**Kick-off: wooden hydraulic excavator kit**

Schools and parents ask us for a kit that shows children of eight and up how hydraulics work. We want a wooden toy excavator on wheels whose arm and bucket are moved by water-filled syringes, with no electrics. We plan on 20,000 kits a year.

**What it must do**
- Scoop rice or paper scraps off a table, lift them, and tip them into a tub 60 mm high. The bucket's floor should slope at least 40° when tipping.
- Carry 20 g at full reach with all wheels on the table and nobody holding it.
- Work with no more than 15 N from a thumb or two fingers, and stay where it is left.

**What it must survive**
- 25 N on a syringe's plunger.
- 100 N from a child leaning on the top.
- 0.5 N·m forced on the arm's hinge or the bucket's hinge.
- Indoor use, with water spilled on it while it is being filled.

**Building it**
- A child builds it with a small screwdriver and scissors, without glue, and can take it apart and refill it.
- It must meet EN 71-1 for that age.

**Size and mass**
- Parked with the arm up and the bucket tipped right forward, it should be at most about 260 mm long and 180 mm high.
- It must in any case fit a classroom storage cell 310 mm deep and 90 mm wide.
- Aim at 150 g dry. The postage band ends at 200 g.

**Cost**
- EUR 6 for the complete kit, ex works. We have no budget for moulds of our own.

Processes and suppliers are open.

**Design reasoning**

Coordinates are x back from the chassis' nose and z up from the table, in mm.

## What the brief asks of the water

The arm's worst moment comes with its tip far out. The 20 g payload at 160 mm and a bucket of about 24 g at 150 mm make 0.032 + 0.035 ≈ 0.07 N·m.

Equal syringes pass the thumb's travel on 1:1. I assume that each piston starts at 4 N and runs at 3 N. That friction is also the brake, so there are no valves.

Pushing is easy, but pulling is limited. Suction can't exceed about 1 bar on the piston, so the bucket's return stroke decides the bore.

## Layout choices

| Choice | Taken | Alternative, and why it loses |
|---|---|---|
| Syringe | 3 mL, 8.8 mm bore, 61 mm² | 5 mL, about 12 mm bore: the bucket's 47.5 mm stroke needs 5.4 mL. 1 mL, about 17 mm²: suction gives only 1.7 N |
| Boom | Bent by 55° | Straight: with its pivot on the line from foot to tip and as far from the tip, the tilt syringe runs into the lift syringe when the arm is down |
| Balance | Steel bar in the tail | Front axle 20 mm further forward (3,240 g·mm / 158 g): the axle lands 8 mm ahead of the nose |
| Wheels | Partly under the skirts, 81.5 mm overall | Outside them: 65 + 2 × 16 = 97 mm, over the 90 mm cell |
| Control syringes | Standing on the deck | On the cab's roof: a thumb disc at 179 mm even with its plunger home, which uses up the 180 mm aim |

The cost aim rules out moulded cylinders of our own. Stock syringes do the work, and every wooden piece is cut from sheet 2.5 mm thick.

## Two triangles of syringe and lever

The boom turns at (10.5, 60.5) and its tip pin is 117.5 mm away. The lift syringe swings at (-7, 32) and pushes straight on that tip pin, which is also the bucket's hinge. One pin does both jobs. The tilt syringe swings at the boom's knee and pushes on a second pin in the bucket's ears.

| Axis | Travel | Stroke | Lever | Needed | Available |
|---|---|---|---|---|---|
| Boom | 52° | 29 mm | 26 to 33 mm | 0.07 N·m | 0.23 N·m at 15 N on the thumb (9 N net × 26 mm) |
| Bucket, rolling back | 84° | 47.5 mm | 20 to 41 mm | about 0.9 N at the piston | 5.9 N suction - 4 N friction = 1.9 N |

At 25 N on the thumb the water reaches at most 25 / 61 = 0.41 MPa, or 4.1 bar. The boom then gets about 19 N × 26 mm = 0.5 N·m.

The closed length of the lift syringe sets the machine's length. With its piston home, its two pivots are 92 mm apart.

## Keeping thrust off the nozzles

A nozzle with a hose on it must carry no load.

- **Lift barrel.** Its shoulder stands on a holder plate. A cable tie binds it to a saddle against the pull.
- **Tilt barrel.** Its flange pushes through a 16 mm clear sleeve into its holder. The sleeve and the short rod eyes set how far the barrel reaches back. At full lift and dump its nozzle stays 13 mm from the roof's edge.
- **Control barrels.** They stand on the deck and are tied under the housing's lid.

Both holders have rectangular trunnions of 3.2 × 2.5 mm, 4.1 mm over the diagonal, in 4.4 mm bores. At the knee a 1.5 mm web separates the bore from the slot above it. Without the web the trunnion could ride up into the slot and wedge.

The tip pin carries the two rod eyes at ±2.5 mm between boom sides at ±10.8 mm. At 25 N it sees 12.5 N × 8.3 mm / 0.785 mm³ = 132 MPa, well under the 340 MPa or so at which undrawn C45 yields.

## A joint that a child can undo

Plates meet by 9 mm tabs. A screwed tab has a 1.3 mm slit, in which a 2 × 5 mm screw cuts its own thread. The tab ends 0.3 mm below the face, so the washer head clamps the slotted plate. There are 37 equal screws. The other panels have plain tabs and are shut in by their neighbours.

## Balance and a leaning child

The bar is 6 × 12 × 59.5 mm and weighs 34 g. Its centre lies 96 mm behind the front axle. So 34 g × 96 mm balances 20 g × 162 mm at full reach, and the rest of the kit only just balances itself.

With 100 N on the middle of the roof's front edge, each front wheel takes 41 N. The 3 mm axle then sees 41 × 13 / 2.65 = 201 MPa at the rail, against the same 340 MPa. At a front corner the nearer wheel takes about 70 N, and the 345 MPa that follow are close to the limit of C45 that isn't drawn. The axles are therefore of cold-drawn C45, which yields only above 500 MPa.

## Pieces, materials and processes

| Pieces | Material | Process | What it asks of the shape |
|---|---|---|---|
| 45 plates of 31 shapes | Plywood, 2.5 mm | Laser cutting; skirts and cab sides also engraved | Flat pieces, slots 0.25 mm over their tabs |
| Counterweight | Mild steel S235 | Sawn flat bar, tumbled, zinc-coated | Plain block, held by its neighbours |
| Barrel sleeve | PC | Sawn tube | Square ends |
| Syringes, wheels, collars, ties | PP, rubber, TPE, TPU, PA6 | Bought | Seats fitted to stock sizes |
| Pins, axles, screws | Plated steel; cold-drawn C45 for the axles | Bought | 1.9 mm tight and 2.2 mm running holes for the pins |

Laser cutting needs no tools for the 31 shapes. It also cuts the 1.3 mm slits and the barbs of the barrel seats. A router would need a cutter thinner than the slit, and would leave round corners in every slot.

## Hoses with slack to fill them

Two soft PVC hoses of 2.5 × 4 mm run under the deck, with bends of 12 mm radius. Each has a slack loop in the cab above a hatch. The lid can therefore be unscrewed and lifted with both syringes, and the circuits filled in the open. With the hoses full and the working pistons home, the control syringes hold 1.85 mL for the boom and 2.9 mL for the bucket. These amounts also set the end stops, because the control pistons bottom at full lift and full dump.

## Order of assembly

1. Close the cab's panels between its sides, and screw the cab and the boom's brackets to the deck.
2. Build the frame with the lift holder, lay in the counterweight, and add the deck and skirts.
3. Stack the arm on its pins from one side, then close the bucket.
4. Thread the hoses, pin the boom's foot and tie the lift barrel.
5. Press the control syringes into the lid and tie them, fill the circuits, then fit the lid, floor, roof and wheels.

## Check against the brief

| Target | Verdict |
|---|---|
| 20,000 a year | Not shown: 20,000 × 45 = 900,000 plates a year, for which cutting time and laser capacity have to be worked out. The other parts are stock or sawn; no tooling |
| Scoop from the table | Rice and paper: to be tested. At the bottom of the boom's travel the bucket leans 15° when its lip touches the table, so marbles roll out. It comes level only with its floor 47 mm up |
| Tip into a 60 mm tub, at least 40° | To be tested: lip at 67 mm and 45.5° with the circuits filled exactly, but 0.1 mL too little in the lift circuit (1.6 mm of stroke) lowers the lip by 8 mm, to 59 mm. The boom must therefore lift higher, for which the 180 mm aim leaves room |
| 20 g at full reach | To be tested: estimated to tip at just over 20 g dry and 22 g filled, so there is hardly any margin. Before release the pieces must be weighed and the steel bar sized to them |
| At most 15 N by hand | To be tested: 2.7 + 2 × 4 = 10.7 N to start the lift, if the friction is as assumed. The bucket rolls back only if a piston starts below 5.9 - 0.9 = 5 N |
| Stays where left | To be tested: 8 N of friction against 2.7 N |
| 25 N on a plunger | To be tested: pins pass by calculation; the syringes and hose ends must hold 4.1 bar |
| 100 N on top | To be tested: the axles of cold-drawn C45 pass by calculation, even at a corner (345 MPa against 500 MPa); the windowed rails and the wheels are open |
| 0.5 N·m on each hinge | To be tested, first at the boom's knee, which a bore and a slot weaken |
| Spilled water | Steel is plated; the bare plywood is to be tested |
| Screwdriver, scissors, no glue | No other tool or glue is planned, but pressing the wheels onto their knurled axles by hand is to be tested. Taking a syringe out of its seat costs a new cable tie; the kit has no spares yet and must get some |
| EN 71-1 | To be tested. At the other pins' 32 mm, the upper bucket pin would stand 3.35 mm out of its collars and could prick a child. It is therefore 26 mm long: that leaves 3.35 - 3 = 0.35 mm, at the price of a second pin length in the kit |
| 260 mm long | Missed: about 272 mm (153 mm ahead of the nose and 119 mm back to the rear tyres), from the syringe's closed length |
| 180 mm high | Met: about 162 mm |
| Cell 310 × 90 mm | Met: 272 × 81.5 mm |
| 150 g | Missed: about 172 g, of which 34 g is the counterweight |
| 200 g | To be tested: 172 g leaves only 28 g for box and instructions |
| EUR 6 | Not costed. One sheet thickness, one screw, stock syringes and no moulds serve it, but only quotes for the cutting and the bought pieces can settle it |

Pulling the bucket's plunger up takes about 9 N and the toy weighs only 1.7 N, so the other hand must hold it down.

Can you accept that second hand, 272 mm and about 172 g? Stock syringes set the length, and without the steel bar the toy would tip with 20 g at full reach.

design.py (build123d, millimetres) builds the pieces and their assembly, and ends with product, the parts list, where each made piece names the folder of its shop programs. Its other words: bodies: what moves as one, the first standing still; joins: how the copies of a body hold; joints: a tree, each at 0 in the pose drawn; loops: pins that close a linkage; couples: gears, screws, belts and cables; rolls: how it runs on the floor; cables: drawn only; order: each copy with the way it comes from, and how far; show: about six seconds of the product at work; along: threaded on before the wire is fixed; carries: the load of its use; yearly: how many are made in a year; spec: the ratings, loads, sizes and flows of such a product; drives: what moves each axis; tools: tool points with their payload. Part 1 of 2:

FILE: design.py
"""Wooden hydraulic excavator kit: a wheeled chassis, a bent boom and a bucket, moved by two pairs of water-filled syringes.

+x points to the tail, the left side is -y. Every plate is drawn flat, from z = 0 to SHEET.
"""
from math import acos, atan2, cos, degrees, radians, sin, tan

from build123d import *


# Plywood and its joints
SHEET = 2.5  # basswood model plywood
PLAY = 0.25  # a slot over its tab
TAB = 9
TAB_SHORT = 0.3  # a tab ends under the face, so that the screw's head clamps the slotted plate
LEAD_IN = 0.4
SLIT_W, SLIT_DEPTH = 1.3, 5.7  # the screw bites in the slit's cheeks
WEB = 2.5  # between a slot and the plate's edge
CORNER = 2
GAP = 0.3  # between plates that move on each other
LINE_W, LINE_DEPTH = 0.4, 0.3  # engraved seams and vents

# Shafts, collars and screws
PIN_D, PIN_L, SHORT_PIN_L, SHAFT_CHAMFER = 2, 32, 26, 0.4  # the short pin is the upper one in the bucket, whose collars sit closer in
RUN_D, TIGHT_D = 2.2, 1.9
AXLE_D, AXLE_L, AXLE_RUN_D = 3, 76, 3.4  # bears a hand that leans on the control plungers
KNURL_D, KNURL_ROOT_D, KNURL_TEETH, PILOT_D = 3.2, 2.8, 14, 2.7
COLLAR_D, COLLAR_L, COLLAR_DRAFT, COLLAR_ROUND, COLLAR_STRETCH = 5.6, 3.4, 2, 0.8, 0.2
SCREW_D, SCREW_L, SCREW_PITCH, POINT_D, POINT_L = 2, 5, 0.8, 0.6, 1
WASHER_D, WASHER_H, HEAD_D, HEAD_H, HEAD_ROUND = 5, 0.5, 3.6, 1.7, 0.9
RECESS_D, RECESS_W = 2.2, 0.5

# Cable ties, which keep the barrels from being drawn out of their seats
TIE_W, TIE_T, TIE_HEAD, TIE_BITE = 2.5, 1, (4.5, 3.5, 4), 0.04

# Chassis
LENGTH, DECK_HALF = 116, 30
MIDDLE = LENGTH / 2
DECK_Z = 46
DECK_TOP = DECK_Z + SHEET
DECK_TABS = (29.5, 79.5)
SKIRT_Z, SKIRT_TOP = 33, DECK_TOP + WEB
APRON_Z, APRON_TOP_HALF, APRON_HALF = 16, 26.5, 23
VENTS = ((31, 13), (26, 18), (21, 22))  # height, half length
END_X = (WEB + SHEET / 2, LENGTH - WEB - SHEET / 2)
END_Z, END_SHOULDER_Z, END_HALF, END_TAB_Z = 17.5, 34.5, 24, 41
RAIL_Y, RAIL_TAB_Z = 19.75, 29
RAIL_Z, RAIL_TOP, RAIL_LOBE_R, RAIL_LOBE_HALF = 23.5, 43.5, 4.5, 7
RAIL_WINDOWS = (((21, 33.5), (19, 13)), ((MIDDLE, 35), (35, 11)))  # centre and size; they leave the kit's mass to the tail
CROSS_X, CROSS_TAB_Z = (MIDDLE - 22, MIDDLE + 22), 34
CROSS_WINDOW_Z, CROSS_WINDOW = 34, (30, 16)
FLOOR_L = 18
WEIGHT_T, WEIGHT_H, WEIGHT_L = 6, 12, 2 * (DECK_HALF - PLAY)  # the counterweight, of flat bar
WEIGHT_AT = Vector(END_X[1] - SHEET / 2 - WEIGHT_T / 2, DECK_Z - PLAY - WEIGHT_H / 2)
WHEELBASE = 92
AXLE_X = (MIDDLE - WHEELBASE / 2, MIDDLE + WHEELBASE / 2)

# Cab and rear housing
CAB_Y = 19.75
CAB_HALF = CAB_Y - SHEET / 2
CAB_FRONT, CAB_BACK, HOOD_BACK = 26, 79.5, 112.5
CAB_KINK_Z, CAB_TOP, HOOD_TOP = 68, 94.5, 73
SCREEN_LEAN, SCREEN_L, SCREEN_TAB = 11, 26, 12
PANEL_INSET = 3.5
FRONT_TAB_Z, BACK_TAB_Z, HOOD_TAB_Z = 57.5, 83.5, 60.5
CAB_TABS = (42, 96)
BACK_WINDOW = (30, 18)
ROOF_FRONT, ROOF_BACK, ROOF_HALF, ROOF_TAB, ROOF_R = 28, 80, 23, 54.5, 3
CONTROL_X, CONTROL_Y = 95.5, 9.5
DOOR = ((36, 54), (62, 54), (70.5, 63), (70.5, 89), (40, 89), (36, 68))
WINDOW = ((39.5, 69), (68, 69), (68, 86.5), (43, 86.5))
HANDLE_AT, HANDLE_SIZE, LOCK_AT, LOCK_R = (65, 65), (6, 4), (61, 58.3), 3
DOOR_R = 1.2

# Hoses
HOSE_D, HOSE_BEND, HOSE_GRIP = 4, 12, 7
HOSE_HOLE = 5.8  # a hose's end, stretched to 5.4 on its nozzle, all but fills it
HOSE_NOTCH, SCREEN_OPENING = 11, 24
HATCH_X, HATCH = 55.5, (35, 32)  # in the deck, under the cab
LIFT_LOOP_Z, TILT_LOOP_Z = 56, 71  # the centres of the slack loops in the cab
NOSE_NOTCH_Z, FRONT_NOTCH, SCREEN_NOTCH = 40, 6, 22

# Pivots, (x, z) in the pose as drawn
FOOT = Vector(10.5, 60.5)
TIP = Vector(-89, 123)
TILT_PIVOT = Vector(-36.5, 124)
LIFT_PIVOT = Vector(-7, 32)

# Boom, brackets and cylinder mounts
EAR_Y = 8  # mid-plane of the ears and of the boom's brackets
BOOM_Y = EAR_Y + SHEET + GAP
BOOM_DEPTH = 10
KNEE, KNEE_R = Vector(-34, 123.5), 10
HORN_LEAN, HORN_L, HORN_W = 7, 10.5, 9
HORN_SLOT, TRUNNION_BORE, TRUNNION_W = 3, 4.4, 3.2
HORN_WEB = 1.5  # shuts the slot off from the trunnion's bore, so that the trunnion can't ride up and wedge
BRACKET_FRONT, BRACKET_TOP, BRACKET_TABS = 2.5, 66, (8, 21.5)
LUG_R, LUG_HALF = 5, 7.5
HOLDER_H, HOLDER_R = 16, 4
NOZZLE_HOLDER_TOP = 6  # from the barrel's axis
SADDLE_L, SADDLE_HALF, SADDLE_NECK, SADDLE_TIE = 7, 6.5, 9, 2  # the tie lies in the neck, that far from the holder
SLEEVE_D, SLEEVE_WALL, SLEEVE_L = 13, 1, 16  # clear tube between the tilt barrel's flange and its holder
SEAT_D, BARBS, BARB_D = 10.6, 8, 9.7  # a barrel's seat: the barbs' tips crush, and so take up the cut's scatter
EYE_R, EYE_REACH, EYE_SHOULDER, EYE_HALF, EYE_JAW = 4.5, 9.5, 4, 9, 3
SHORT_EYE_REACH = 5
EYE_SLOT, EYE_NECK = (1.25, 12.8), 4.8  # the slot holds the thumb disc by its shape, and its ends centre the disc's rim
SPACER_D = 7.5

# Bucket: its own frame has the hinge at the origin and the floor level
BUCKET_PITCH = 20.5
BUCKET_HALF = 27.5
LIP, HEEL, BELLY, CROWN, BROW = Vector(-78, 1.25), Vector(-28.5, 1.25), Vector(-18, 22), Vector(-24.5, 42.5), Vector(-44.5, 42.5)  # the panels' mid-planes
BUCKET_FLOOR_TAB, BUCKET_TOP_TAB, BUCKET_STEP, BELLY_R, LIP_LAND = -55, -36, -64, 10, 1
EAR_PIN = Vector(3.5, 41.5)
EAR_R, EAR_SPINE = 6.5, 11.5

# Syringe, 3 mL to ISO 7886-1, with the 6% Luer cone of ISO 80369-7
BORE, BARREL_D, BARREL_L, BARREL_FLOOR = 8.8, 10.3, 68, 1
BEAD_D, BEAD_L, BEAD_FROM_MOUTH = 8.2, 1, 3  # keeps the plunger in
FLANGE_L, FLANGE_W, FLANGE_TIP, FLANGE_T = 22, 13, 7, 1.5
NOZZLE_D, NOZZLE_L, NOZZLE_BORE, LUER = 4, 7.5, 2, 0.06
TICKS, TICK_PITCH, TICK_W, TICK_DEPTH, TICK_ARC = 30, 1.64, 0.35, 0.1, 110
PISTON_L, LIPS, LIP_W, LIP_H = 7.5, 3, 1.5, 0.5
PLUNGER_L, STEM_W, RIB_T, THUMB_D, THUMB_T = 81, 6.8, 1, 13, 1.3
LIFT_TAIL, TILT_TAIL = -SHEET / 2, BARREL_L - FLANGE_T - SLEEVE_L - SHEET / 2  # from the pivot back to the barrel's shoulder
LIFT_ROLL, TILT_ROLL = -35, 55  # the tilt barrel's wings are turned to pass between the boom's sides
CONTROL_FILL = (0, 10.5)  # lift, tilt: water under the control pistons, which bottom at full lift and full dump

# Wheel: z = 0 is its inner face
WHEEL_D, WHEEL_W, WHEEL_Y = 30, 16, 24.75
AXLE_Z = WHEEL_D / 2
SHOULDER_R, NOTCHES, NOTCH_W, NOTCH_DEPTH, NOTCH_L = 3, 18, 1.3, 1.3, 5.5
DRUM_R, RIM_R, RIM_T, HUB_WALL, HUB_FACE, TYRE_STRETCH = 10.8, 11.8, 1.2, 1.3, 1.5, 0.25
HUB_W, HUB_DRAFT, HUB_FILLET, RIM_GAP = 15.6, 0.75, 0.5, 0.1
BOSS_R, HUB_BORE, HUB_GRIP = 3, 2.95, 6.5
HUB_GROOVES, HUB_GROOVE_DEPTH = ((2.6, 4.2), (9.1, 10.5)), 0.6
HUB_WINDOWS, HUB_WINDOW = 5, ((5.4, 1), (8, 2.6))  # radius and half width, inside and outside
TREAD_T, SIDEWALL_T = 2, 2.4  # the tyre is hollow
AXLE_DEPTH = AXLE_L / 2 - WHEEL_Y

# Ranges from the pose as drawn; + raises the boom and rolls the bucket back
BOOM_RANGE = (-52, 0)  # from the lip on the floor to the control piston home
BUCKET_RANGE = (-25, 59)  # from the control piston home, a loader's dump of 45 at full lift, to the tilt piston all but home


def toward(angle):
    return Vector(cos(radians(angle)), sin(radians(angle)))


def heading(a, b):
    return degrees(atan2((b - a).Y, (b - a).X))


def crossing(a, angle_a, b, angle_b):
    """Where the lines through a and b, at those angles, meet."""
    u, v = toward(angle_a), toward(angle_b)
    return a + u * ((b - a).cross(v).Z / u.cross(v).Z)


def tangent(centre, radius, point, side):
    """Where a line from point touches the circle."""
    return centre + toward(heading(centre, point) + side * degrees(acos(radius / (point - centre).length))) * radius


LOWER_ANGLE, UPPER_ANGLE = heading(HEEL, BELLY), heading(BELLY, CROWN)
LOWER_TAB = crossing(HEEL, LOWER_ANGLE, Vector(), LOWER_ANGLE - 90)  # each arm of an ear stands square on its panel
UPPER_TAB = crossing(BELLY, UPPER_ANGLE, EAR_PIN, UPPER_ANGLE - 90)
TILT_PIN = TIP + EAR_PIN.rotate(Axis.Z, BUCKET_PITCH)
FRONT_X, BACK_X, HOOD_X = CAB_FRONT + PANEL_INSET, CAB_BACK - PANEL_INSET, HOOD_BACK - PANEL_INSET
SCREEN_FOOT, SCREEN_ANGLE = Vector(FRONT_X, CAB_KINK_Z), 90 - SCREEN_LEAN
ROD_L = [PLUNGER_L - THUMB_T / 2 + reach for reach in (EYE_REACH, SHORT_EYE_REACH)]  # lift, tilt: from the piston's face to the eye's pin
SADDLE_Y = (BARREL_D + SHEET) / 2  # from the lift barrel's axis to the saddle's mid-plane


# Features of the plates' sketches

def outline(*corners):
    with BuildLine(mode=Mode.PRIVATE) as line:
        Polyline(*corners, close=True)
    face = Face(line.wire())
    add(face if face.normal_at().Z > 0 else -face)


def round_corners(sketch, points, radius):
    fillet([sketch.vertices().sort_by_distance(Vector(p))[0] for p in points], radius)


def tabs(points, angle, screwed=True):
    """Tabs that stand on the edge at points and point toward angle."""
    high, half = SHEET - TAB_SHORT, TAB / 2
    with Locations(*[Location(Vector(p), angle) for p in points]):
        Polygon((0, -half), (high - LEAD_IN, -half), (high, LEAD_IN - half), (high, half - LEAD_IN), (high - LEAD_IN, half), (0, half), align=None)
        if screwed:
            with Locations((SHEET, 0)):
                SlotOverall(2 * SLIT_DEPTH, SLIT_W, mode=Mode.SUBTRACT)


def side_tabs(half, heights, screwed=True):
    """Tabs on both edges of a plate that lies across the machine."""
    tabs([(half, h) for h in heights], 0, screwed)
    tabs([(-half, h) for h in heights], 180, screwed)


def slots(points, angle=0):
    with Locations(*points):
        Rectangle(TAB + PLAY, SHEET + PLAY, rotation=angle, mode=Mode.SUBTRACT)


def holes(points, diameter):
    with Locations(*points):
        Circle(diameter / 2, mode=Mode.SUBTRACT)


def barrel_seats(points):
    """Holes for a 3 mL barrel, each with a ring of barbs."""
    high = SEAT_D - BARB_D
    holes(points, SEAT_D)
    with Locations(*points), PolarLocations(0, BARBS):
        Polygon((BARB_D / 2, 0), (BARB_D / 2 + high, -high), (BARB_D / 2 + high, high), align=None)


def window(centre, size):
    with Locations(centre):
        RectangleRounded(*size, CORNER, mode=Mode.SUBTRACT)


def hose_notch(edge, depth):
    with Locations((0, edge)):
        SlotOverall(2 * depth, HOSE_NOTCH, rotation=90, mode=Mode.SUBTRACT)


def band(half, low, high):
    with Locations((0, (low + high) / 2)):
        Rectangle(2 * half, high - low)


def grooves(lines):
    """The engraved lines as a sketch on the plate's face."""
    with BuildSketch(Plane.XY.offset(SHEET), mode=Mode.PRIVATE) as sketch:
        for line in lines:
            if line.is_closed:
                add(Face(line.offset_2d(LINE_W / 2)) - Face(line.offset_2d(-LINE_W / 2)))
            else:
                with Locations(line @ 0.5):
                    Rectangle(line.length, LINE_W, rotation=heading(line @ 0, line @ 1))
    return sketch.sketch


# Chassis

def skirt_lines():
    return [Wire([Edge.make_line((MIDDLE - half, z), (MIDDLE + half, z))]) for z, half in VENTS]


def make_left_skirt():
    corners = [(LENGTH, SKIRT_Z), (LENGTH, SKIRT_TOP), (0, SKIRT_TOP), (0, SKIRT_Z)]
    with BuildPart() as skirt:
        with BuildSketch() as sketch:
            outline(*corners, (MIDDLE - APRON_TOP_HALF, SKIRT_Z), (MIDDLE - APRON_HALF, APRON_Z), (MIDDLE + APRON_HALF, APRON_Z), (MIDDLE + APRON_TOP_HALF, SKIRT_Z))
            round_corners(sketch, corners, CORNER)
            slots([(x, DECK_Z + SHEET / 2) for x in DECK_TABS])
            slots([(x, END_TAB_Z) for x in END_X], 90)
        extrude(amount=SHEET)
        extrude(grooves(skirt_lines()), amount=LINE_DEPTH, dir=(0, 0, -1), mode=Mode.SUBTRACT)
    return skirt.part


def make_right_skirt():
    with BuildPart() as skirt:
        add(make_left_skirt())
        mirror(about=Plane.YZ, mode=Mode.REPLACE)
    return skirt.part


def make_deck():
    with BuildPart() as deck:
        with BuildSketch():
            Rectangle(LENGTH, 2 * DECK_HALF, align=(Align.MIN, Align.CENTER))
            for side in (-1, 1):
                tabs([(x, side * DECK_HALF) for x in DECK_TABS], side * 90)
                slots([(x, side * CAB_Y) for x in CAB_TABS] + [(x, side * EAR_Y) for x in BRACKET_TABS])
            holes([(CONTROL_X, -CONTROL_Y), (CONTROL_X, CONTROL_Y)], HOSE_HOLE)  # the control barrels' shoulders stand round them
            window((HATCH_X, 0), HATCH)  # the hoses' slack rises through it into the cab
        extrude(amount=SHEET)
    return deck.part


def end_plate_outline():
    band(DECK_HALF, END_SHOULDER_Z, DECK_Z)
    band(END_HALF, END_Z, END_SHOULDER_Z)
    side_tabs(DECK_HALF, [END_TAB_Z])
    slots([(-RAIL_Y, RAIL_TAB_Z), (RAIL_Y, RAIL_TAB_Z)], 90)


def make_rear_plate():
    with BuildPart() as plate:
        with BuildSketch():
            end_plate_outline()
        extrude(amount=SHEET)
    return plate.part


def make_front_plate():
    with BuildPart() as plate:
        with BuildSketch():
            end_plate_outline()
            slots([(-BOOM_Y, LIFT_PIVOT.Y), (BOOM_Y, LIFT_PIVOT.Y)], 90)  # for the cylinder lugs
            hose_notch(END_Z, NOSE_NOTCH_Z - END_Z)  # the lift hose swings in it
        extrude(amount=SHEET)
    return plate.part


def make_rail():
    # Carries both axles, and the counterweight on the step at its tail
    front, back = END_X[0] + SHEET / 2, END_X[1] - SHEET / 2
    step = WEIGHT_AT - Vector(WEIGHT_T / 2 + PLAY, WEIGHT_H / 2)
    with BuildPart() as rail:
        with BuildSketch():
            outline((front, RAIL_Z), (back, RAIL_Z), (back, step.Y), step, (step.X, RAIL_TOP), (front, RAIL_TOP))
            for x in AXLE_X:
                axle, left, right = Vector(x, AXLE_Z), Vector(x - RAIL_LOBE_HALF, RAIL_Z), Vector(x + RAIL_LOBE_HALF, RAIL_Z)
                outline(left, tangent(axle, RAIL_LOBE_R, left, 1), tangent(axle, RAIL_LOBE_R, right, -1), right)
                with Locations(axle):
                    Circle(RAIL_LOBE_R)
            holes([(x, AXLE_Z) for x in AXLE_X], AXLE_RUN_D)
            slots([(x, CROSS_TAB_Z) for x in CROSS_X], 90)
            tabs([(front, RAIL_TAB_Z)], 180)
            tabs([(back, RAIL_TAB_Z)], 0)
            tabs([(MIDDLE, RAIL_Z)], -90)
            for centre, size in RAIL_WINDOWS:
                window(centre, size)
        extrude(amount=SHEET)
    return rail.part


def make_cross_plate():
    # Keeps the rails square, props the deck and carries the hoses in its window
    with BuildPart() as plate:
        with BuildSketch():
            band(RAIL_Y - SHEET / 2, RAIL_Z, DECK_Z)
            side_tabs(RAIL_Y - SHEET / 2, [CROSS_TAB_Z], screwed=False)
            window((0, CROSS_WINDOW_Z), CROSS_WINDOW)
        extrude(amount=SHEET)
    return plate.part


def make_floor():
    # Ties the rails and keeps the hoses' slack up in the cab
    with BuildPart() as floor:
        with BuildSketch():
            RectangleRounded(FLOOR_L, 2 * END_HALF, CORNER)
            slots([(0, -RAIL_Y), (0, RAIL_Y)])
        extrude(amount=SHEET)
    return floor.part


def make_counterweight():
    # Keeps the rear wheels down with a loaded bucket at full reach; rails, deck, rear plate and skirts shut it in
    with BuildPart() as weight:
        with BuildSketch():
            Rectangle(WEIGHT_T, WEIGHT_H)
        extrude(amount=WEIGHT_L)
    return weight.part


def make_cylinder_lug():
    # Bears a trunnion of the lift cylinder's holder
    root = END_X[0] - SHEET / 2 - LIFT_PIVOT.X
    low, high = Vector(root, -LUG_HALF), Vector(root, LUG_HALF)
    with BuildPart() as lug:
        with BuildSketch():
            outline(low, high, tangent(Vector(), LUG_R, high, 1), tangent(Vector(), LUG_R, low, -1))
            Circle(LUG_R)
            tabs([(root, 0)], 0)
            holes([(0, 0)], TRUNNION_BORE)
        extrude(amount=SHEET)
    return lug.part


def make_boom_bracket():
    back = FRONT_X - SHEET / 2 - PLAY
    with BuildPart() as bracket:
        with BuildSketch() as sketch:
            outline((BRACKET_FRONT, DECK_TOP), (back, DECK_TOP), (back, BRACKET_TOP), (BRACKET_FRONT, BRACKET_TOP))
            round_corners(sketch, [(BRACKET_FRONT, BRACKET_TOP)], CORNER)
            tabs([(x, DECK_TOP) for x in BRACKET_TABS], -90)
            holes([FOOT], RUN_D)
        extrude(amount=SHEET)
    return bracket.part


# Cab and rear housing

def cab_lines():
    """Door, window, handle, lock, and the seam between cab and housing."""
    lines = []
    for corners in (DOOR, WINDOW):
        with BuildSketch(mode=Mode.PRIVATE) as frame:
            Polygon(*corners, align=None)
            fillet(frame.vertices(), DOOR_R)
        lines.append(frame.wire())
    with BuildSketch(mode=Mode.PRIVATE) as fittings:
        with Locations(HANDLE_AT):
            RectangleRounded(*HANDLE_SIZE, DOOR_R)
        with Locations(LOCK_AT):
            Circle(LOCK_R)
    return [*lines, *fittings.wires(), Wire([Edge.make_line((CAB_BACK, DECK_TOP + WEB), (CAB_BACK, HOOD_TOP - LINE_W))])]


def make_left_cab_side():
    brow = CAB_FRONT + (CAB_TOP - CAB_KINK_Z) * tan(radians(SCREEN_LEAN))
    with BuildPart() as side:
        with BuildSketch():
            outline((CAB_FRONT, DECK_TOP), (HOOD_BACK, DECK_TOP), (HOOD_BACK, HOOD_TOP), (CAB_BACK, HOOD_TOP), (CAB_BACK, CAB_TOP), (brow, CAB_TOP), (CAB_FRONT, CAB_KINK_Z))
            tabs([(x, DECK_TOP) for x in CAB_TABS], -90)
            tabs([(ROOF_TAB, CAB_TOP), (CONTROL_X, HOOD_TOP)], 90)
            slots([(FRONT_X, FRONT_TAB_Z), (BACK_X, BACK_TAB_Z), (HOOD_X, HOOD_TAB_Z)], 90)
            slots([SCREEN_FOOT + toward(SCREEN_ANGLE) * SCREEN_TAB], SCREEN_ANGLE)
        extrude(amount=SHEET)
        extrude(grooves(cab_lines()), amount=LINE_DEPTH, dir=(0, 0, -1), mode=Mode.SUBTRACT)
    return side.part


def make_right_cab_side():
    with BuildPart() as side:
        add(make_left_cab_side())
        mirror(about=Plane.YZ, mode=Mode.REPLACE)
    return side.part


def make_cab_front():
    with BuildPart() as panel:
        with BuildSketch():
            band(CAB_HALF, DECK_TOP, CAB_KINK_Z - GAP)
            side_tabs(CAB_HALF, [FRONT_TAB_Z], screwed=False)
            hose_notch(CAB_KINK_Z, FRONT_NOTCH)
        extrude(amount=SHEET)
    return panel.part


def make_screen():
    with BuildPart() as panel:
        with BuildSketch():
            band(CAB_HALF, 0, SCREEN_L)
            side_tabs(CAB_HALF, [SCREEN_TAB], screwed=False)
            window((0, 0), (SCREEN_OPENING, 2 * SCREEN_NOTCH))  # the tilt hose sweeps up and down in it
        extrude(amount=SHEET)
    return panel.part


def make_cab_back():
    with BuildPart() as panel:
        with BuildSketch():
            band(CAB_HALF, DECK_TOP, CAB_TOP - PLAY)
            window((0, HOOD_TAB_Z), BACK_WINDOW)  # inside the housing
            side_tabs(CAB_HALF, [BACK_TAB_Z], screwed=False)
        extrude(amount=SHEET)
    return panel.part


def make_housing_back():
    with BuildPart() as panel:
        with BuildSketch():
            band(CAB_HALF, DECK_TOP, HOOD_TOP - PLAY)
            side_tabs(CAB_HALF, [HOOD_TAB_Z], screwed=False)
        extrude(amount=SHEET)
    return panel.part


def make_roof():
    with BuildPart() as roof:
        with BuildSketch():
            with Locations(((ROOF_FRONT + ROOF_BACK) / 2, 0)):
                RectangleRounded(ROOF_BACK - ROOF_FRONT, 2 * ROOF_HALF, ROOF_R)
            slots([(ROOF_TAB, -CAB_Y), (ROOF_TAB, CAB_Y)])
        extrude(amount=SHEET)
    return roof.part


def make_housing_lid():
    corners = [(HOOD_BACK, -ROOF_HALF), (HOOD_BACK, ROOF_HALF)]
    with BuildPart() as lid:
        with BuildSketch() as sketch:
            outline(*corners, (CAB_BACK + PLAY, ROOF_HALF), (CAB_BACK + PLAY, -ROOF_HALF))
            round_corners(sketch, corners, ROOF_R)
            with Locations((BACK_X + SHEET / 2 + PLAY, 0)):  # the tongue between the cab's sides
                Rectangle(PANEL_INSET, 2 * (CAB_HALF - PLAY), align=(Align.MIN, Align.CENTER))
            slots([(CONTROL_X, -CAB_Y), (CONTROL_X, CAB_Y)])
            barrel_seats([(CONTROL_X, -CONTROL_Y), (CONTROL_X, CONTROL_Y)])
        extrude(amount=SHEET)
    return lid.part


# Boom and cylinder mounts

def make_boom_side():
    horn, slot_foot = 90 + HORN_LEAN, TRUNNION_BORE / 2 + HORN_WEB + HORN_SLOT / 2
    limbs = heading(FOOT, KNEE), heading(KNEE, TIP)
    hollow = crossing(KNEE + toward(limbs[0] + 90) * BOOM_DEPTH / 2, limbs[0], KNEE + toward(limbs[1] + 90) * BOOM_DEPTH / 2, limbs[1])
    with BuildPart() as side:
        with BuildSketch() as sketch:
            for end in (FOOT, TIP):
                with Locations((end + KNEE) / 2):
                    SlotCenterToCenter((end - KNEE).length, BOOM_DEPTH, rotation=heading(end, KNEE))
            round_corners(sketch, [hollow], KNEE_R)
            with Locations(Location(TILT_PIVOT + toward(horn) * HORN_L / 2, horn)):
                SlotCenterToCenter(HORN_L, HORN_W)
                with Locations((slot_foot / 2, 0)):
                    SlotCenterToCenter(HORN_L - slot_foot, HORN_SLOT, mode=Mode.SUBTRACT)
            holes([TILT_PIVOT], TRUNNION_BORE)
            holes([FOOT, TIP], TIGHT_D)
        extrude(amount=SHEET)
    return side.part


def holder_outline(sketch, top, bottom):
    """A plate with a trunnion at each end; its own y points to the barrel's underside."""
    with Locations((0, (bottom - top) / 2)):
        RectangleRounded(2 * (BOOM_Y - SHEET / 2 - GAP), top + bottom, HOLDER_R)
    Rectangle(2 * BOOM_Y + SHEET, TRUNNION_W)
    ends = sketch.vertices().group_by(Axis.X)
    chamfer(ends[0] + ends[-1], LEAD_IN)


def make_barrel_holder():
    with BuildPart() as holder:
        with BuildSketch() as sketch:
            holder_outline(sketch, HOLDER_H / 2, HOLDER_H / 2)
            barrel_seats([(0, 0)])
        extrude(amount=SHEET)
    return holder.part


def make_barrel_sleeve():
    # Takes the tilt cylinder's thrust from the barrel's flange to the holder
    with BuildPart() as sleeve:
        with BuildSketch():
            Circle(SLEEVE_D / 2)
            holes([(0, 0)], SLEEVE_D - 2 * SLEEVE_WALL)
        extrude(amount=SLEEVE_L)
    return sleeve.part


def make_nozzle_holder():
    # The lift barrel's shoulder bears on its face; nozzle and hose pass through it free of load
    with BuildPart() as holder:
        with BuildSketch() as sketch:
            holder_outline(sketch, NOZZLE_HOLDER_TOP, SADDLE_Y + (SHEET + PLAY) / 2 + WEB)
            holes([(0, 0)], HOSE_HOLE)
            slots([(0, SADDLE_Y)])
        extrude(amount=SHEET)
    return holder.part


def make_saddle():
    # Stands on the nozzle holder; the lift barrel is tied down on it
    with BuildPart() as saddle:
        with BuildSketch():
            band(SADDLE_HALF, 0, SADDLE_L)
            with Locations(*[(side * SADDLE_HALF, SADDLE_TIE + (TIE_W - PLAY) / 2) for side in (-1, 1)]):
                Rectangle(2 * SADDLE_HALF - SADDLE_NECK, TIE_W + PLAY, mode=Mode.SUBTRACT)
            tabs([(0, 0)], -90)
        extrude(amount=SHEET)
    return saddle.part


def eye_for(reach):
    """The pin is at the origin; the T-slot, at reach from it, takes the plunger's thumb disc."""
    end = reach + THUMB_T / 2 + EYE_JAW
    low, high = Vector(reach - EYE_SHOULDER, -EYE_HALF), Vector(reach - EYE_SHOULDER, EYE_HALF)
    with BuildPart() as eye:
        with BuildSketch() as sketch:
            outline(low, (end, -EYE_HALF), (end, EYE_HALF), high, tangent(Vector(), EYE_R, high, 1), tangent(Vector(), EYE_R, low, -1))
            round_corners(sketch, [low, high], EYE_R)
            round_corners(sketch, [(end, -EYE_HALF), (end, EYE_HALF)], CORNER)
            Circle(EYE_R)
            with Locations((reach, 0)):
                Rectangle(*EYE_SLOT, mode=Mode.SUBTRACT)
                Rectangle(reach, EYE_NECK, align=(Align.MIN, Align.CENTER), mode=Mode.SUBTRACT)
            holes([(0, 0)], RUN_D)
        extrude(amount=SHEET)
    return eye.part


def make_rod_eye():
    return eye_for(EYE_REACH)


def make_short_rod_eye():
    return eye_for(SHORT_EYE_REACH)


def make_spacer():
    with BuildPart() as spacer:
        with BuildSketch():
            Circle(SPACER_D / 2)
            holes([(0, 0)], RUN_D)
        extrude(amount=SHEET)
    return spacer.part


# Bucket

def behind_backs(distance):
    """A point on each of the lines that lie that far behind the mid-planes of the two back panels, and their crossing."""
    lower, upper = LOWER_TAB + toward(LOWER_ANGLE - 90) * distance, UPPER_TAB + toward(UPPER_ANGLE - 90) * distance
    return lower, crossing(lower, LOWER_ANGLE, upper, UPPER_ANGLE), upper


def short_of(turn):
    """Two square-cut panels that meet with that turn stop this far before their mid-planes cross."""
    return SHEET / 2 * tan(radians(turn / 2)) + PLAY / 2


def make_bucket_side():
    rim = SHEET / 2 + WEB
    lower, belly, upper = behind_backs(rim)
    sole, top, under = HEEL.Y - rim, CROWN.Y + rim, HEEL.Y - SHEET / 2
    heel, crown = crossing(lower, LOWER_ANGLE, Vector(0, sole), 0), crossing(upper, UPPER_ANGLE, Vector(0, top), 0)
    with BuildPart() as side:
        with BuildSketch() as sketch:
            outline((LIP.X, under), (BUCKET_STEP - LIP_LAND, under), (BUCKET_STEP, sole), heel, belly, crown, (BROW.X, top), (LIP.X, under + LIP_LAND))
            round_corners(sketch, [belly], BELLY_R)
            round_corners(sketch, [heel, crown, (BROW.X, top)], CORNER)
            slots([(BUCKET_FLOOR_TAB, HEEL.Y), (BUCKET_TOP_TAB, CROWN.Y)])
            slots([LOWER_TAB], LOWER_ANGLE)
            slots([UPPER_TAB], UPPER_ANGLE)
        extrude(amount=SHEET)
    return side.part


def make_bucket_floor():
    with BuildPart() as panel:
        with BuildSketch():
            band(BUCKET_HALF, LIP.X - BUCKET_FLOOR_TAB, HEEL.X - BUCKET_FLOOR_TAB - short_of(LOWER_ANGLE))
            side_tabs(BUCKET_HALF, [0])
        extrude(amount=SHEET)
    return panel.part


def make_bucket_top():
    with BuildPart() as panel:
        with BuildSketch():
            band(BUCKET_HALF, BROW.X - BUCKET_TOP_TAB, CROWN.X - BUCKET_TOP_TAB - short_of(180 - UPPER_ANGLE))
            side_tabs(BUCKET_HALF, [0])
        extrude(amount=SHEET)
    return panel.part


def bucket_back_outline(below, above):
    band(BUCKET_HALF, -below, above)
    side_tabs(BUCKET_HALF, [0], screwed=False)
    slots([(-EAR_Y, 0), (EAR_Y, 0)], 90)


def make_bucket_lower_back():
    with BuildPart() as panel:
        with BuildSketch():
            bucket_back_outline((LOWER_TAB - HEEL).length - short_of(LOWER_ANGLE), (BELLY - LOWER_TAB).length - short_of(UPPER_ANGLE - LOWER_ANGLE))
        extrude(amount=SHEET)
    return panel.part


def make_bucket_upper_back():
    with BuildPart() as panel:
        with BuildSketch():
            bucket_back_outline((UPPER_TAB - BELLY).length - short_of(UPPER_ANGLE - LOWER_ANGLE), (CROWN - UPPER_TAB).length - short_of(180 - UPPER_ANGLE))
        extrude(amount=SHEET)
    return panel.part


def make_bucket_ear():
    lower, belly, upper = behind_backs(SHEET / 2)
    spine_low, spine, spine_high = behind_backs(SHEET / 2 + EAR_SPINE)
    a, b = toward(LOWER_ANGLE) * EAR_R, toward(UPPER_ANGLE) * EAR_R
    with BuildPart() as ear:
        with BuildSketch() as sketch:
            outline(lower - a, -a, a, spine_low + a, spine, spine_high - b, EAR_PIN - b, EAR_PIN + b, upper + b, belly)
            round_corners(sketch, [spine_low + a, spine, spine_high - b], CORNER / 2)
            with Locations((0, 0), EAR_PIN):
                Circle(EAR_R)
            tabs([lower], LOWER_ANGLE + 90)
            tabs([upper], UPPER_ANGLE + 90)
            holes([(0, 0)], RUN_D)
            holes([EAR_PIN], TIGHT_D)
        extrude(amount=SHEET)
    return ear.part


# Bought pieces

def make_hub():
    lean = tan(radians(HUB_DRAFT))
    rim, room, boss = HUB_W - RIM_T, HUB_W - HUB_FACE, AXLE_DEPTH - HUB_GRIP
    with BuildPart() as hub:
        with BuildSketch(Plane.XZ) as section:
            roots = [(DRUM_R - HUB_WALL - room * lean, room), (BOSS_R + (room - boss) * lean, room)]
            outline((0, HUB_W), (RIM_R - RIM_T * lean, HUB_W), (RIM_R, rim), (DRUM_R, rim), (DRUM_R - rim * lean, LEAD_IN), (DRUM_R - rim * lean - LEAD_IN, 0),
                    (DRUM_R - HUB_WALL, 0), *roots, (BOSS_R, boss),
                    (HUB_BORE / 2 + LEAD_IN, boss), (HUB_BORE / 2, boss + LEAD_IN), (HUB_BORE / 2, AXLE_DEPTH), (0, AXLE_DEPTH))  # the axle is pressed in to the bore's floor
            round_corners(section, [*roots, (DRUM_R, rim)], HUB_FILLET)
            round_corners(section, [(HUB_BORE / 2, AXLE_DEPTH)], HUB_FILLET / 2)
            for inner, outer in HUB_GROOVES:
                with Locations(((inner + outer) / 2, HUB_W)):
                    RectangleRounded(outer - inner, 2 * HUB_GROOVE_DEPTH, HUB_FILLET, mode=Mode.SUBTRACT)
        revolve(axis=Axis.Z)
        with BuildSketch(Plane.XY.offset(HUB_W)) as windows:
            with PolarLocations(0, HUB_WINDOWS):
                Polygon(*[(r, -half) for r, half in HUB_WINDOW], *reversed(HUB_WINDOW), align=None)
            fillet(windows.vertices(), HUB_FILLET)
        extrude(amount=-HUB_FACE, mode=Mode.SUBTRACT)
    return hub.part


def make_tyre():
    seat, tread, rim = DRUM_R - TYRE_STRETCH, WHEEL_D / 2, HUB_W - RIM_T
    with BuildPart() as tyre:
        with BuildSketch(Plane.XZ) as section:
            outline((seat - rim * tan(radians(HUB_DRAFT)), 0), (tread, 0), (tread, WHEEL_W), (RIM_R + RIM_GAP, WHEEL_W), (RIM_R + RIM_GAP, rim), (seat, rim))
            round_corners(section, [(tread, 0), (tread, WHEEL_W)], SHOULDER_R)
            round_corners(section, [(seat, rim)], HUB_FILLET)
            with Locations((seat, (SIDEWALL_T + rim - RIM_T) / 2)):
                RectangleRounded(2 * (tread - TREAD_T - seat), rim - RIM_T - SIDEWALL_T, CORNER / 2, mode=Mode.SUBTRACT)
        revolve(axis=Axis.Z)
        for z, stagger in ((0, 0), (WHEEL_W - NOTCH_L, 180 / NOTCHES)):
            with BuildSketch(Plane.XY.offset(z)):
                with PolarLocations(tread, NOTCHES, start_angle=stagger):
                    Rectangle(2 * NOTCH_DEPTH, NOTCH_W)
            extrude(amount=NOTCH_L, mode=Mode.SUBTRACT)
    return tyre.part


def collar_for(shaft_d):
    top, bore = COLLAR_D / 2 - COLLAR_L * tan(radians(COLLAR_DRAFT)), (shaft_d - COLLAR_STRETCH) / 2
    with BuildPart() as collar:
        with BuildSketch(Plane.XZ) as section:
            outline((bore + LEAD_IN, 0), (COLLAR_D / 2, 0), (top, COLLAR_L), (bore, COLLAR_L), (bore, LEAD_IN))
            round_corners(section, [(top, COLLAR_L)], COLLAR_ROUND)
        revolve(axis=Axis.Z)
    return collar.part


def make_collar():
    return collar_for(PIN_D)


def make_axle_collar():
    # Sets the axle's side play and keeps the tyre off the end plate
    return collar_for(AXLE_D)


def tie_round(saddle):
    """A cable tie, drawn tight and clipped, round a barrel alone or round barrel and saddle. Its head is flush with the band's face at z = 0"""
    radius = BARREL_D / 2 - TIE_BITE
    under = SADDLE_Y + SHEET / 2 if saddle else radius
    with BuildPart() as tie:
        with BuildSketch():
            for grow, mode in ((TIE_T, Mode.ADD), (0, Mode.SUBTRACT)):
                Circle(radius + grow, mode=mode)
                if saddle:
                    neck = Vector(SADDLE_NECK / 2 + grow, under + grow)
                    side = tangent(Vector(), radius + grow, neck, -1)
                    Polygon((-side.X, side.Y), side, neck, (-neck.X, neck.Y), align=None, mode=mode)
        extrude(amount=TIE_W)
        with Locations((0, under + TIE_T / 2, 0)):
            Box(*TIE_HEAD, align=(Align.CENTER, Align.MIN, Align.MIN))
    return tie.part


def make_barrel_tie():
    return tie_round(saddle=False)


def make_saddle_tie():
    return tie_round(saddle=True)


def pin_for(length):
    with BuildPart() as pin:
        Cylinder(PIN_D / 2, length, align=(Align.CENTER, Align.CENTER, Align.MIN))
        chamfer(pin.edges().filter_by(GeomType.CIRCLE), SHAFT_CHAMFER)
    return pin.part


def make_pin():
    return pin_for(PIN_L)


def make_short_pin():
    return pin_for(SHORT_PIN_L)


def make_axle():
    """Each end has a short pilot, then a straight knurl that bites into the hub."""
    with BuildPart() as axle:
        Cylinder(PILOT_D / 2, AXLE_L, align=(Align.CENTER, Align.CENTER, Align.MIN))
        chamfer(axle.edges().filter_by(GeomType.CIRCLE), SHAFT_CHAMFER)
        with BuildSketch(Plane.XY.offset(HUB_GRIP)):
            Circle(AXLE_D / 2)
        extrude(amount=AXLE_L - 2 * HUB_GRIP)
        for z in (2 * LEAD_IN, AXLE_L - HUB_GRIP):
            with BuildSketch(Plane.XY.offset(z)):
                outline(*[toward(180 * k / KNURL_TEETH) * (KNURL_ROOT_D if k % 2 else KNURL_D) / 2 for k in range(2 * KNURL_TEETH)])
            extrude(amount=HUB_GRIP - 2 * LEAD_IN)
    return axle.part


def make_screw():
    with BuildPart() as screw:
        with BuildSketch(Plane.XZ) as section:
            outline((0, -SCREW_L), (POINT_D / 2, -SCREW_L), (SCREW_D / 2, POINT_L - SCREW_L), (SCREW_D / 2, 0),
                    (WASHER_D / 2, 0), (WASHER_D / 2, WASHER_H), (HEAD_D / 2, WASHER_H), (HEAD_D / 2, HEAD_H), (0, HEAD_H))
            round_corners(section, [(HEAD_D / 2, HEAD_H)], HEAD_ROUND)
        revolve(axis=Axis.Z)
        for plane in (Plane.XZ, Plane.YZ):  # cross recess
            with BuildSketch(plane):
                outline((-RECESS_D / 2, HEAD_H), (-POINT_D / 2, WASHER_H), (POINT_D / 2, WASHER_H), (RECESS_D / 2, HEAD_H))
            extrude(amount=RECESS_W / 2, both=True, mode=Mode.SUBTRACT)
    return screw.part


def make_barrel():
    """The shoulder is at z = 0, the nozzle below it."""
    bead = BARREL_L - BEAD_FROM_MOUTH
    with BuildPart() as barrel:
        with BuildSketch(Plane.XY.offset(BARREL_L - FLANGE_T)) as flange:
            outline((-FLANGE_L / 2, -FLANGE_TIP / 2), (0, -FLANGE_W / 2), (FLANGE_L / 2, -FLANGE_TIP / 2), (FLANGE_L / 2, FLANGE_TIP / 2), (0, FLANGE_W / 2), (-FLANGE_L / 2, FLANGE_TIP / 2))
            fillet(flange.vertices().group_by(Axis.X)[1], FLANGE_W / 2)
            fillet(flange.vertices().group_by(Axis.X)[0] + flange.vertices().group_by(Axis.X)[-1], CORNER)
            holes([(0, 0)], BORE)
        extrude(amount=FLANGE_T)
        with BuildSketch(Plane.XZ):
            outline((NOZZLE_BORE / 2, -NOZZLE_L), (NOZZLE_D / 2, -NOZZLE_L), ((NOZZLE_D + LUER * NOZZLE_L) / 2, 0), (BARREL_D / 2 - LEAD_IN, 0), (BARREL_D / 2, LEAD_IN), (BARREL_D / 2, BARREL_L), (BORE / 2, BARREL_L),
                    (BORE / 2, bead + BEAD_L), (BEAD_D / 2, bead + BEAD_L / 2), (BEAD_D / 2, bead), (BORE / 2, bead), (BORE / 2, BARREL_FLOOR), (NOZZLE_BORE / 2, BARREL_FLOOR))
        revolve(axis=Axis.Z)
        with BuildSketch(Plane.YZ.rotated((0, 0, -TICK_ARC / 2))):  # graduation
            with Locations(*[(-BARREL_D / 2, BARREL_FLOOR + k * TICK_PITCH) for k in range(1, TICKS + 1)]):
                Rectangle(2 * TICK_DEPTH, TICK_W)
        revolve(axis=Axis.Z, revolution_arc=TICK_ARC, mode=Mode.SUBTRACT)
    return barrel.part


def make_piston():
    """Its face is at z = 0; three lips seal in the bore."""
    lip, waist, step = BORE / 2, BORE / 2 - LIP_H, (PISTON_L - LIP_W) / (LIPS - 1)
    lips = [(r, k * step + z) for k in range(LIPS) for r, z in ((waist, 0), (lip, LEAD_IN), (lip, LIP_W - LEAD_IN), (waist, LIP_W))]
    with BuildPart() as piston:
        with BuildSketch(Plane.XZ):
            outline((0, 0), *lips, (0, PISTON_L))
        revolve(axis=Axis.Z)
    return piston.part


def make_plunger():
    with BuildPart() as plunger:
        with BuildSketch(Plane.XY.offset(PISTON_L)):
            Rectangle(STEM_W, RIB_T)
            Rectangle(RIB_T, STEM_W)
        extrude(amount=PLUNGER_L - PISTON_L)
        for z, diameter, thick in ((PISTON_L, BORE - GAP, RIB_T), (PLUNGER_L - THUMB_T, THUMB_D, THUMB_T)):
            with BuildSketch(Plane.XY.offset(z)):
                Circle(diameter / 2)
            extrude(amount=thick)
    return plunger.part


# Places

def xyz(point, y=0):
    return Vector(point.X, y, point.Y)


def upright(y, at=Vector(), angle=0):
    """A plate that stands lengthwise with its mid-plane at y."""
    return Location(Plane(xyz(at, y + SHEET / 2), x_dir=xyz(toward(angle)), z_dir=(0, -1, 0)))


def mirrored(y):
    """The same for a right-hand plate, whose engraved face looks to +y."""
    return Location(Plane((0, y - SHEET / 2, 0), x_dir=(-1, 0, 0), z_dir=(0, 1, 0)))


def across(at, angle=90):
    """A plate that lies across the machine, with its mid-plane through at and its own y toward angle."""
    normal = toward(angle - 90)
    return Location(Plane(xyz(at - normal * SHEET / 2), x_dir=(0, 1, 0), z_dir=xyz(normal)))


def facing(point, way):
    """A round piece at point, with its own z along way."""
    return Location(Plane(point, z_dir=way))


def along(pivot, pin, distance, roll=0):
    """A part of a working syringe, that far from its pivot toward its pin."""
    way = (pin - pivot).normalized()
    return Location(Plane(xyz(pivot + way * distance), x_dir=(0, 1, 0), z_dir=xyz(way))) * Rot(0, 0, -roll)


def in_bucket(point):
    return TIP + Vector(point).rotate(Axis.Z, BUCKET_PITCH)

SIDES = (-1, 1)
X, Y, Z = Vector(1, 0, 0), Vector(0, 1, 0), Vector(0, 0, 1)
CYLINDERS = ((LIFT_PIVOT, TIP, LIFT_TAIL, LIFT_ROLL), (TILT_PIVOT, TILT_PIN, TILT_TAIL, TILT_ROLL))
BARRELS = [along(pivot, pin, -tail, roll) for pivot, pin, tail, roll in CYLINDERS] + [Pos(CONTROL_X, s * CONTROL_Y, DECK_TOP) for s in SIDES]
PLUNGERS = [along(pivot, pin, (pin - pivot).length - rod) for (pivot, pin, _, _), rod in zip(CYLINDERS, ROD_L)] + [Pos(CONTROL_X, s * CONTROL_Y, DECK_TOP + BARREL_FLOOR + fill) for s, fill in zip(SIDES, CONTROL_FILL)]
NOZZLE_HOLDER = along(LIFT_PIVOT, TIP, -SHEET / 2)
LIFT_WAY, TILT_WAY = (xyz(pin - pivot).normalized() for pivot, pin, _, _ in CYLINDERS)
BARREL_TIES = [along(TILT_PIVOT, TILT_PIN, -SHEET / 2) * Rot(0, 180, 0)] + [Pos(CONTROL_X, s * CONTROL_Y, HOOD_TOP) * Rot(0, 180, 90) for s in SIDES]
WHEELS = [facing((x, s * WHEEL_Y, AXLE_Z), Y * s) for x in AXLE_X for s in SIDES]
COLLARS = [facing(xyz(pin, s * (y + SHEET / 2)), Y * s) for pin, y in ((FOOT, BOOM_Y), (TIP, BOOM_Y), (TILT_PIN, EAR_Y)) for s in SIDES]
AXLE_COLLARS = [facing((x, s * (WHEEL_Y - COLLAR_L), AXLE_Z), Y * s) for x in AXLE_X for s in SIDES]
LOWER_IN, UPPER_IN = (xyz(toward(angle + BUCKET_PITCH + 90)) for angle in (LOWER_ANGLE, UPPER_ANGLE))

# Each set of screws: the way that their heads look, and where the heads bear
SCREW_SETS = {
    "deck": (-Z, [(x, s * y, DECK_Z) for xs, y in ((CAB_TABS, CAB_Y), (BRACKET_TABS, EAR_Y)) for x in xs for s in SIDES]),
    "roof": (Z, [(ROOF_TAB, s * CAB_Y, CAB_TOP + SHEET) for s in SIDES]),
    "lid": (Z, [(CONTROL_X, s * CAB_Y, HOOD_TOP + SHEET) for s in SIDES]),
    "lugs": (X, [(END_X[0] + SHEET / 2, s * BOOM_Y, LIFT_PIVOT.Y) for s in SIDES]),
    "floor": (-Z, [(MIDDLE, s * RAIL_Y, RAIL_Z - SHEET) for s in SIDES]),
    "saddle": (-LIFT_WAY, [(NOZZLE_HOLDER * Pos(0, SADDLE_Y, 0)).position]),
    "front": (-X, [(END_X[0] - SHEET / 2, s * RAIL_Y, RAIL_TAB_Z) for s in SIDES]),
    "rear": (X, [(END_X[1] + SHEET / 2, s * RAIL_Y, RAIL_TAB_Z) for s in SIDES]),
    **{f"skirt {s}": (Y * s, [(x, s * (DECK_HALF + SHEET), z) for xs, z in ((DECK_TABS, DECK_Z + SHEET / 2), (END_X, END_TAB_Z)) for x in xs]) for s in SIDES},
    "lower back": (LOWER_IN, [xyz(in_bucket(LOWER_TAB), s * EAR_Y) + LOWER_IN * SHEET / 2 for s in SIDES]),
    "upper back": (UPPER_IN, [xyz(in_bucket(UPPER_TAB), s * EAR_Y) + UPPER_IN * SHEET / 2 for s in SIDES]),
    **{f"bucket side {s}": (Y * s, [xyz(in_bucket(p), s * (BUCKET_HALF + SHEET)) for p in ((BUCKET_FLOOR_TAB, HEEL.Y), (BUCKET_TOP_TAB, CROWN.Y))]) for s in SIDES},
}
SCREWS = [(name, facing(point, way)) for name, (way, points) in SCREW_SETS.items() for point in points]

if __name__ == "__main__":
    rail, cross_plate, lug, bracket, boom_side = make_rail(), make_cross_plate(), make_cylinder_lug(), make_boom_bracket(), make_boom_side()
    eye, short_eye, spacer, bucket_side, ear = make_rod_eye(), make_short_rod_eye(), make_spacer(), make_bucket_side(), make_bucket_ear()
    hub, tyre, collar, axle_collar = make_hub(), make_tyre(), make_collar(), make_axle_collar()
    rod, axle, screw, tie = make_pin(), make_axle(), make_screw(), make_barrel_tie()
    barrel, piston, plunger = make_barrel(), make_piston(), make_plunger()
    assembly = Compound(children=[
        Pos(0, 0, DECK_Z) * make_deck(),  # Deck-1
        upright(-DECK_HALF - SHEET / 2) * make_left_skirt(),  # Left skirt-1
        mirrored(DECK_HALF + SHEET / 2) * make_right_skirt(),  # Right skirt-1
        across(Vector(END_X[0], 0)) * make_front_plate(),  # Front plate-1
        across(Vector(END_X[1], 0)) * make_rear_plate(),  # Rear plate-1
        *[upright(s * RAIL_Y) * rail for s in SIDES],  # Rail
        *[across(Vector(x, 0)) * cross_plate for x in CROSS_X],  # Cross plate
        Pos(MIDDLE, 0, RAIL_Z - SHEET) * make_floor(),  # Floor-1
        Pos(xyz(WEIGHT_AT, WEIGHT_L / 2)) * Rot(90, 0, 0) * make_counterweight(),  # Counterweight-1
        *[upright(s * BOOM_Y, LIFT_PIVOT) * lug for s in SIDES],  # Cylinder lug
        *[upright(s * EAR_Y) * bracket for s in SIDES],  # Boom bracket
        upright(-CAB_Y) * make_left_cab_side(),  # Left cab side-1
        mirrored(CAB_Y) * make_right_cab_side(),  # Right cab side-1
        across(Vector(FRONT_X, 0)) * make_cab_front(),  # Cab front-1
        across(SCREEN_FOOT, SCREEN_ANGLE) * make_screen(),  # Screen-1
        across(Vector(BACK_X, 0)) * make_cab_back(),  # Cab back-1
        across(Vector(HOOD_X, 0)) * make_housing_back(),  # Housing back-1
        Pos(0, 0, CAB_TOP) * make_roof(),  # Roof-1
        Pos(0, 0, HOOD_TOP) * make_housing_lid(),  # Housing lid-1
        *[upright(s * BOOM_Y) * boom_side for s in SIDES],  # Boom side
        NOZZLE_HOLDER * make_nozzle_holder(),  # Nozzle holder-1
        NOZZLE_HOLDER * Pos(0, SADDLE_Y + SHEET / 2, SHEET) * Rot(90, 0, 0) * make_saddle(),  # Saddle-1
        NOZZLE_HOLDER * Pos(0, 0, SHEET + SADDLE_TIE) * make_saddle_tie(),  # Saddle tie-1
        along(TILT_PIVOT, TILT_PIN, -SHEET / 2) * make_barrel_holder(),  # Barrel holder-1
        along(TILT_PIVOT, TILT_PIN, SHEET / 2) * make_barrel_sleeve(),  # Barrel sleeve-1
        *[place * tie for place in BARREL_TIES],  # Barrel tie
        *[upright(s * SHEET, TIP, heading(TIP, LIFT_PIVOT)) * eye for s in SIDES],  # Rod eye
        *[upright(s * SHEET, TILT_PIN, heading(TILT_PIN, TILT_PIVOT)) * short_eye for s in SIDES],  # Short rod eye
        *[upright(k * 2 * SHEET, pin) * spacer for pin in (TIP, TILT_PIN) for k in (-1, 0, 1)],  # Spacer
        *[upright(s * (BUCKET_HALF + SHEET / 2), TIP, BUCKET_PITCH) * bucket_side for s in SIDES],  # Bucket side
        *[upright(s * EAR_Y, TIP, BUCKET_PITCH) * ear for s in SIDES],  # Bucket ear
        across(in_bucket((BUCKET_FLOOR_TAB, HEEL.Y)), BUCKET_PITCH) * make_bucket_floor(),  # Bucket floor-1
        across(in_bucket((BUCKET_TOP_TAB, CROWN.Y)), BUCKET_PITCH) * make_bucket_top(),  # Bucket top-1
        across(in_bucket(LOWER_TAB), BUCKET_PITCH + LOWER_ANGLE) * make_bucket_lower_back(),  # Bucket lower back-1
        across(in_bucket(UPPER_TAB), BUCKET_PITCH + UPPER_ANGLE) * make_bucket_upper_back(),  # Bucket upper back-1
        *[place * hub for place in WHEELS],  # Hub
        *[place * tyre for place in WHEELS],  # Tyre
        *[place * collar for place in COLLARS],  # Collar
        *[place * axle_collar for place in AXLE_COLLARS],  # Axle collar
        *[facing(xyz(pin, -PIN_L / 2), Y) * rod for pin in (FOOT, TIP)],  # Pin
        facing(xyz(TILT_PIN, -SHORT_PIN_L / 2), Y) * make_short_pin(),  # Short pin-1
        *[facing((x, -AXLE_L / 2, AXLE_Z), Y) * axle for x in AXLE_X],  # Axle
        *[place * barrel for place in BARRELS],  # Syringe barrel
        *[place * plunger for place in PLUNGERS],  # Syringe plunger
        *[place * piston for place in PLUNGERS],  # Syringe piston
        *[place * screw for _, place in SCREWS],  # Screw
    ])


def copies(name, *numbers):
    return [f"{name}-{n}" for n in numbers]


def screws(*sets):
    return [f"Screw-{n}" for n, (name, _) in enumerate(SCREWS, 1) if name in sets]


def put(names, way, travel=15):
    return {"put": names, "from": way, "travel": travel}


def drive_in(name):
    return put(screws(name), SCREW_SETS[name][0], 8)


def tie_on(name):
    return {"put": [name], "in_place": "tied"}


def syringe(n):
    return [f"Syringe {part}-{n}" for part in ("barrel", "plunger", "piston")]


PLATES = ["Deck", "Left skirt", "Right skirt", "Front plate", "Rear plate", "Rail", "Floor", "Cylinder lug", "Boom bracket", "Left cab side", "Right cab side", "Cab front", "Screen", "Cab back",
          "Housing back", "Roof", "Housing lid", "Boom side", "Barrel holder", "Rod eye", "Spacer", "Bucket side", "Bucket ear", "Bucket floor", "Bucket top", "Bucket lower back", "Bucket upper back",
          "Cross plate", "Nozzle holder", "Saddle", "Short rod eye"]
SYRINGE = "syringe 3 mL, Luer slip, ISO 7886-1, as a hydraulic cylinder"
WHEEL = f"toy wheel {WHEEL_D} x {WHEEL_W} with soft tyre, push-on for a {AXLE_D} mm axle"
TIE = f"cable tie {TIE_W} x 100, natural nylon"
LIFT_SHOULDER, TILT_SHOULDER = (place.position for place in BARRELS[:2])
HOSE_Z = DECK_TOP - NOZZLE_L - HOSE_BEND


def hose(side, between, barrel, shoulder, way):
    """From a control syringe's nozzle down and forward through the cross plate, and on to a working syringe's nozzle."""
    y = side * CONTROL_Y
    return [["chassis", [CONTROL_X, y, DECK_TOP - NOZZLE_L + HOSE_GRIP], -Z], ["chassis", [CONTROL_X, y, DECK_TOP - NOZZLE_L], -Z], ["chassis", [CONTROL_X - HOSE_BEND, y, HOSE_Z], -X],
            *[["chassis", *point] for point in between],
            [barrel, shoulder - way * NOZZLE_L, way], [barrel, shoulder - way * (NOZZLE_L - HOSE_GRIP), way]]


def bend(centre, y, angle, turn=1):
    """A point of a hose's bend about centre, and the way that it runs there; turn -1 is clockwise."""
    return xyz(centre + toward(angle) * HOSE_BEND, y), xyz(toward(angle + turn * 90))


REAR_BEND, FRONT_BEND = (Vector(MIDDLE + side * 2 * HOSE_BEND, HOSE_Z + HOSE_BEND) for side in (1, -1))
RISER_BEND = Vector(MIDDLE, HOSE_Z + HOSE_BEND)
LIFT_HOSE = hose(-1, [bend(REAR_BEND, -CONTROL_Y, 180, -1), *[bend(Vector(MIDDLE, LIFT_LOOP_Z), -CONTROL_Y, angle) for angle in (0, 90, 180)],
                      *[bend(FRONT_BEND, -CONTROL_Y, angle, -1) for angle in (0, -90)]],
                 "lift barrel", LIFT_SHOULDER, LIFT_WAY)
TILT_HOSE = hose(1, [*[bend(RISER_BEND, CONTROL_Y, angle, -1) for angle in (-90, 180)],
                     *[bend(Vector(MIDDLE, TILT_LOOP_Z), CONTROL_Y * share, angle) for angle, share in ((-60, 1), (0, 0.9), (90, 0.7))]],
                 "tilt barrel", TILT_SHOULDER, TILT_WAY)

product = {
    "name": "Wooden hydraulic excavator kit",
    "yearly": 20000,
    "pieces": {
        **{name: {"folder": name.lower().replace(" ", "_"), "material": "plywood", "finish": "maple"} for name in PLATES},
        "Counterweight": {"folder": "counterweight", "material": "mild steel S235", "finish": "zinc steel"},
        "Barrel sleeve": {"folder": "barrel_sleeve", "material": "PC", "finish": "clear"},
        "Hub": {"bought": WHEEL, "material": "PP", "finish": "#d8dadd plastic", "inside": "black plastic", "grams": 1.65},
        "Tyre": {"bought": WHEEL, "material": "TPE", "finish": "black rubber", "grams": 3},
        "Collar": {"bought": f"push-on model shaft collar, {PIN_D} mm", "material": "TPU", "finish": "#ff7a1a plastic", "grams": 0.08},
        "Axle collar": {"bought": f"push-on model shaft collar, {AXLE_D} mm", "material": "TPU", "finish": "#ff7a1a plastic", "grams": 0.07},
        **{name: {"bought": TIE, "material": "PA6", "finish": "#eeeef4 plastic", "grams": 0.18} for name in ("Barrel tie", "Saddle tie")},
        "Pin": {"bought": f"model shaft {PIN_D} x {PIN_L}, nickel-plated", "material": "steel C45", "finish": "nickel", "grams": 0.8},
        "Short pin": {"bought": f"model shaft {PIN_D} x {SHORT_PIN_L}, nickel-plated", "material": "steel C45", "finish": "nickel", "grams": 0.65},
        "Axle": {"bought": f"model axle {AXLE_D} x {AXLE_L}, cold-drawn C45, both ends knurled, nickel-plated", "material": "steel C45", "finish": "nickel", "grams": 4.2},
        "Syringe barrel": {"bought": SYRINGE, "material": "PP", "finish": "clear", "grams": 1.7},
        "Syringe plunger": {"bought": SYRINGE, "material": "PP", "finish": "#eeeef4 plastic", "grams": 1.1},
        "Syringe piston": {"bought": SYRINGE, "material": "rubber", "finish": "black rubber", "grams": 0.4},
        "Screw": {"bought": "washer-head tapping screw PWA 2 x 5, cross recess, nickel-plated", "material": "cold-heading steel C10C", "finish": "nickel", "grams": 0.25,
                  "threads": [{"male": True, "d": SCREW_D, "pitch": -SCREW_PITCH, "from": [0, 0, 0], "to": [0, 0, -SCREW_L]}]},
    },
    "bodies": {
        "chassis": ["Deck-1"],
        "boom": copies("Boom side", 1, 2) + copies("Pin", 1, 2) + copies("Collar", 1, 2, 3, 4) + copies("Spacer", 1, 2, 3),
        "bucket": copies("Bucket side", 1, 2) + copies("Bucket ear", 1, 2) + ["Bucket floor-1", "Bucket top-1", "Bucket lower back-1", "Bucket upper back-1", "Short pin-1"]
        + copies("Collar", 5, 6) + copies("Spacer", 4, 5, 6) + screws("lower back", "upper back", "bucket side -1", "bucket side 1"),
        "lift barrel": ["Syringe barrel-1", "Nozzle holder-1", "Saddle-1", "Saddle tie-1"] + screws("saddle"),
        "lift rod": syringe(1)[1:] + copies("Rod eye", 1, 2),
        "tilt barrel": ["Syringe barrel-2", "Barrel holder-1", "Barrel sleeve-1", "Barrel tie-1"],
        "tilt rod": syringe(2)[1:] + copies("Short rod eye", 1, 2),
        "lift control": syringe(3)[1:],
        "tilt control": syringe(4)[1:],
        "front wheels": ["Axle-1"] + copies("Hub", 1, 2) + copies("Tyre", 1, 2) + copies("Axle collar", 1, 2),
        "rear wheels": ["Axle-2"] + copies("Hub", 3, 4) + copies("Tyre", 3, 4) + copies("Axle collar", 3, 4),
    },
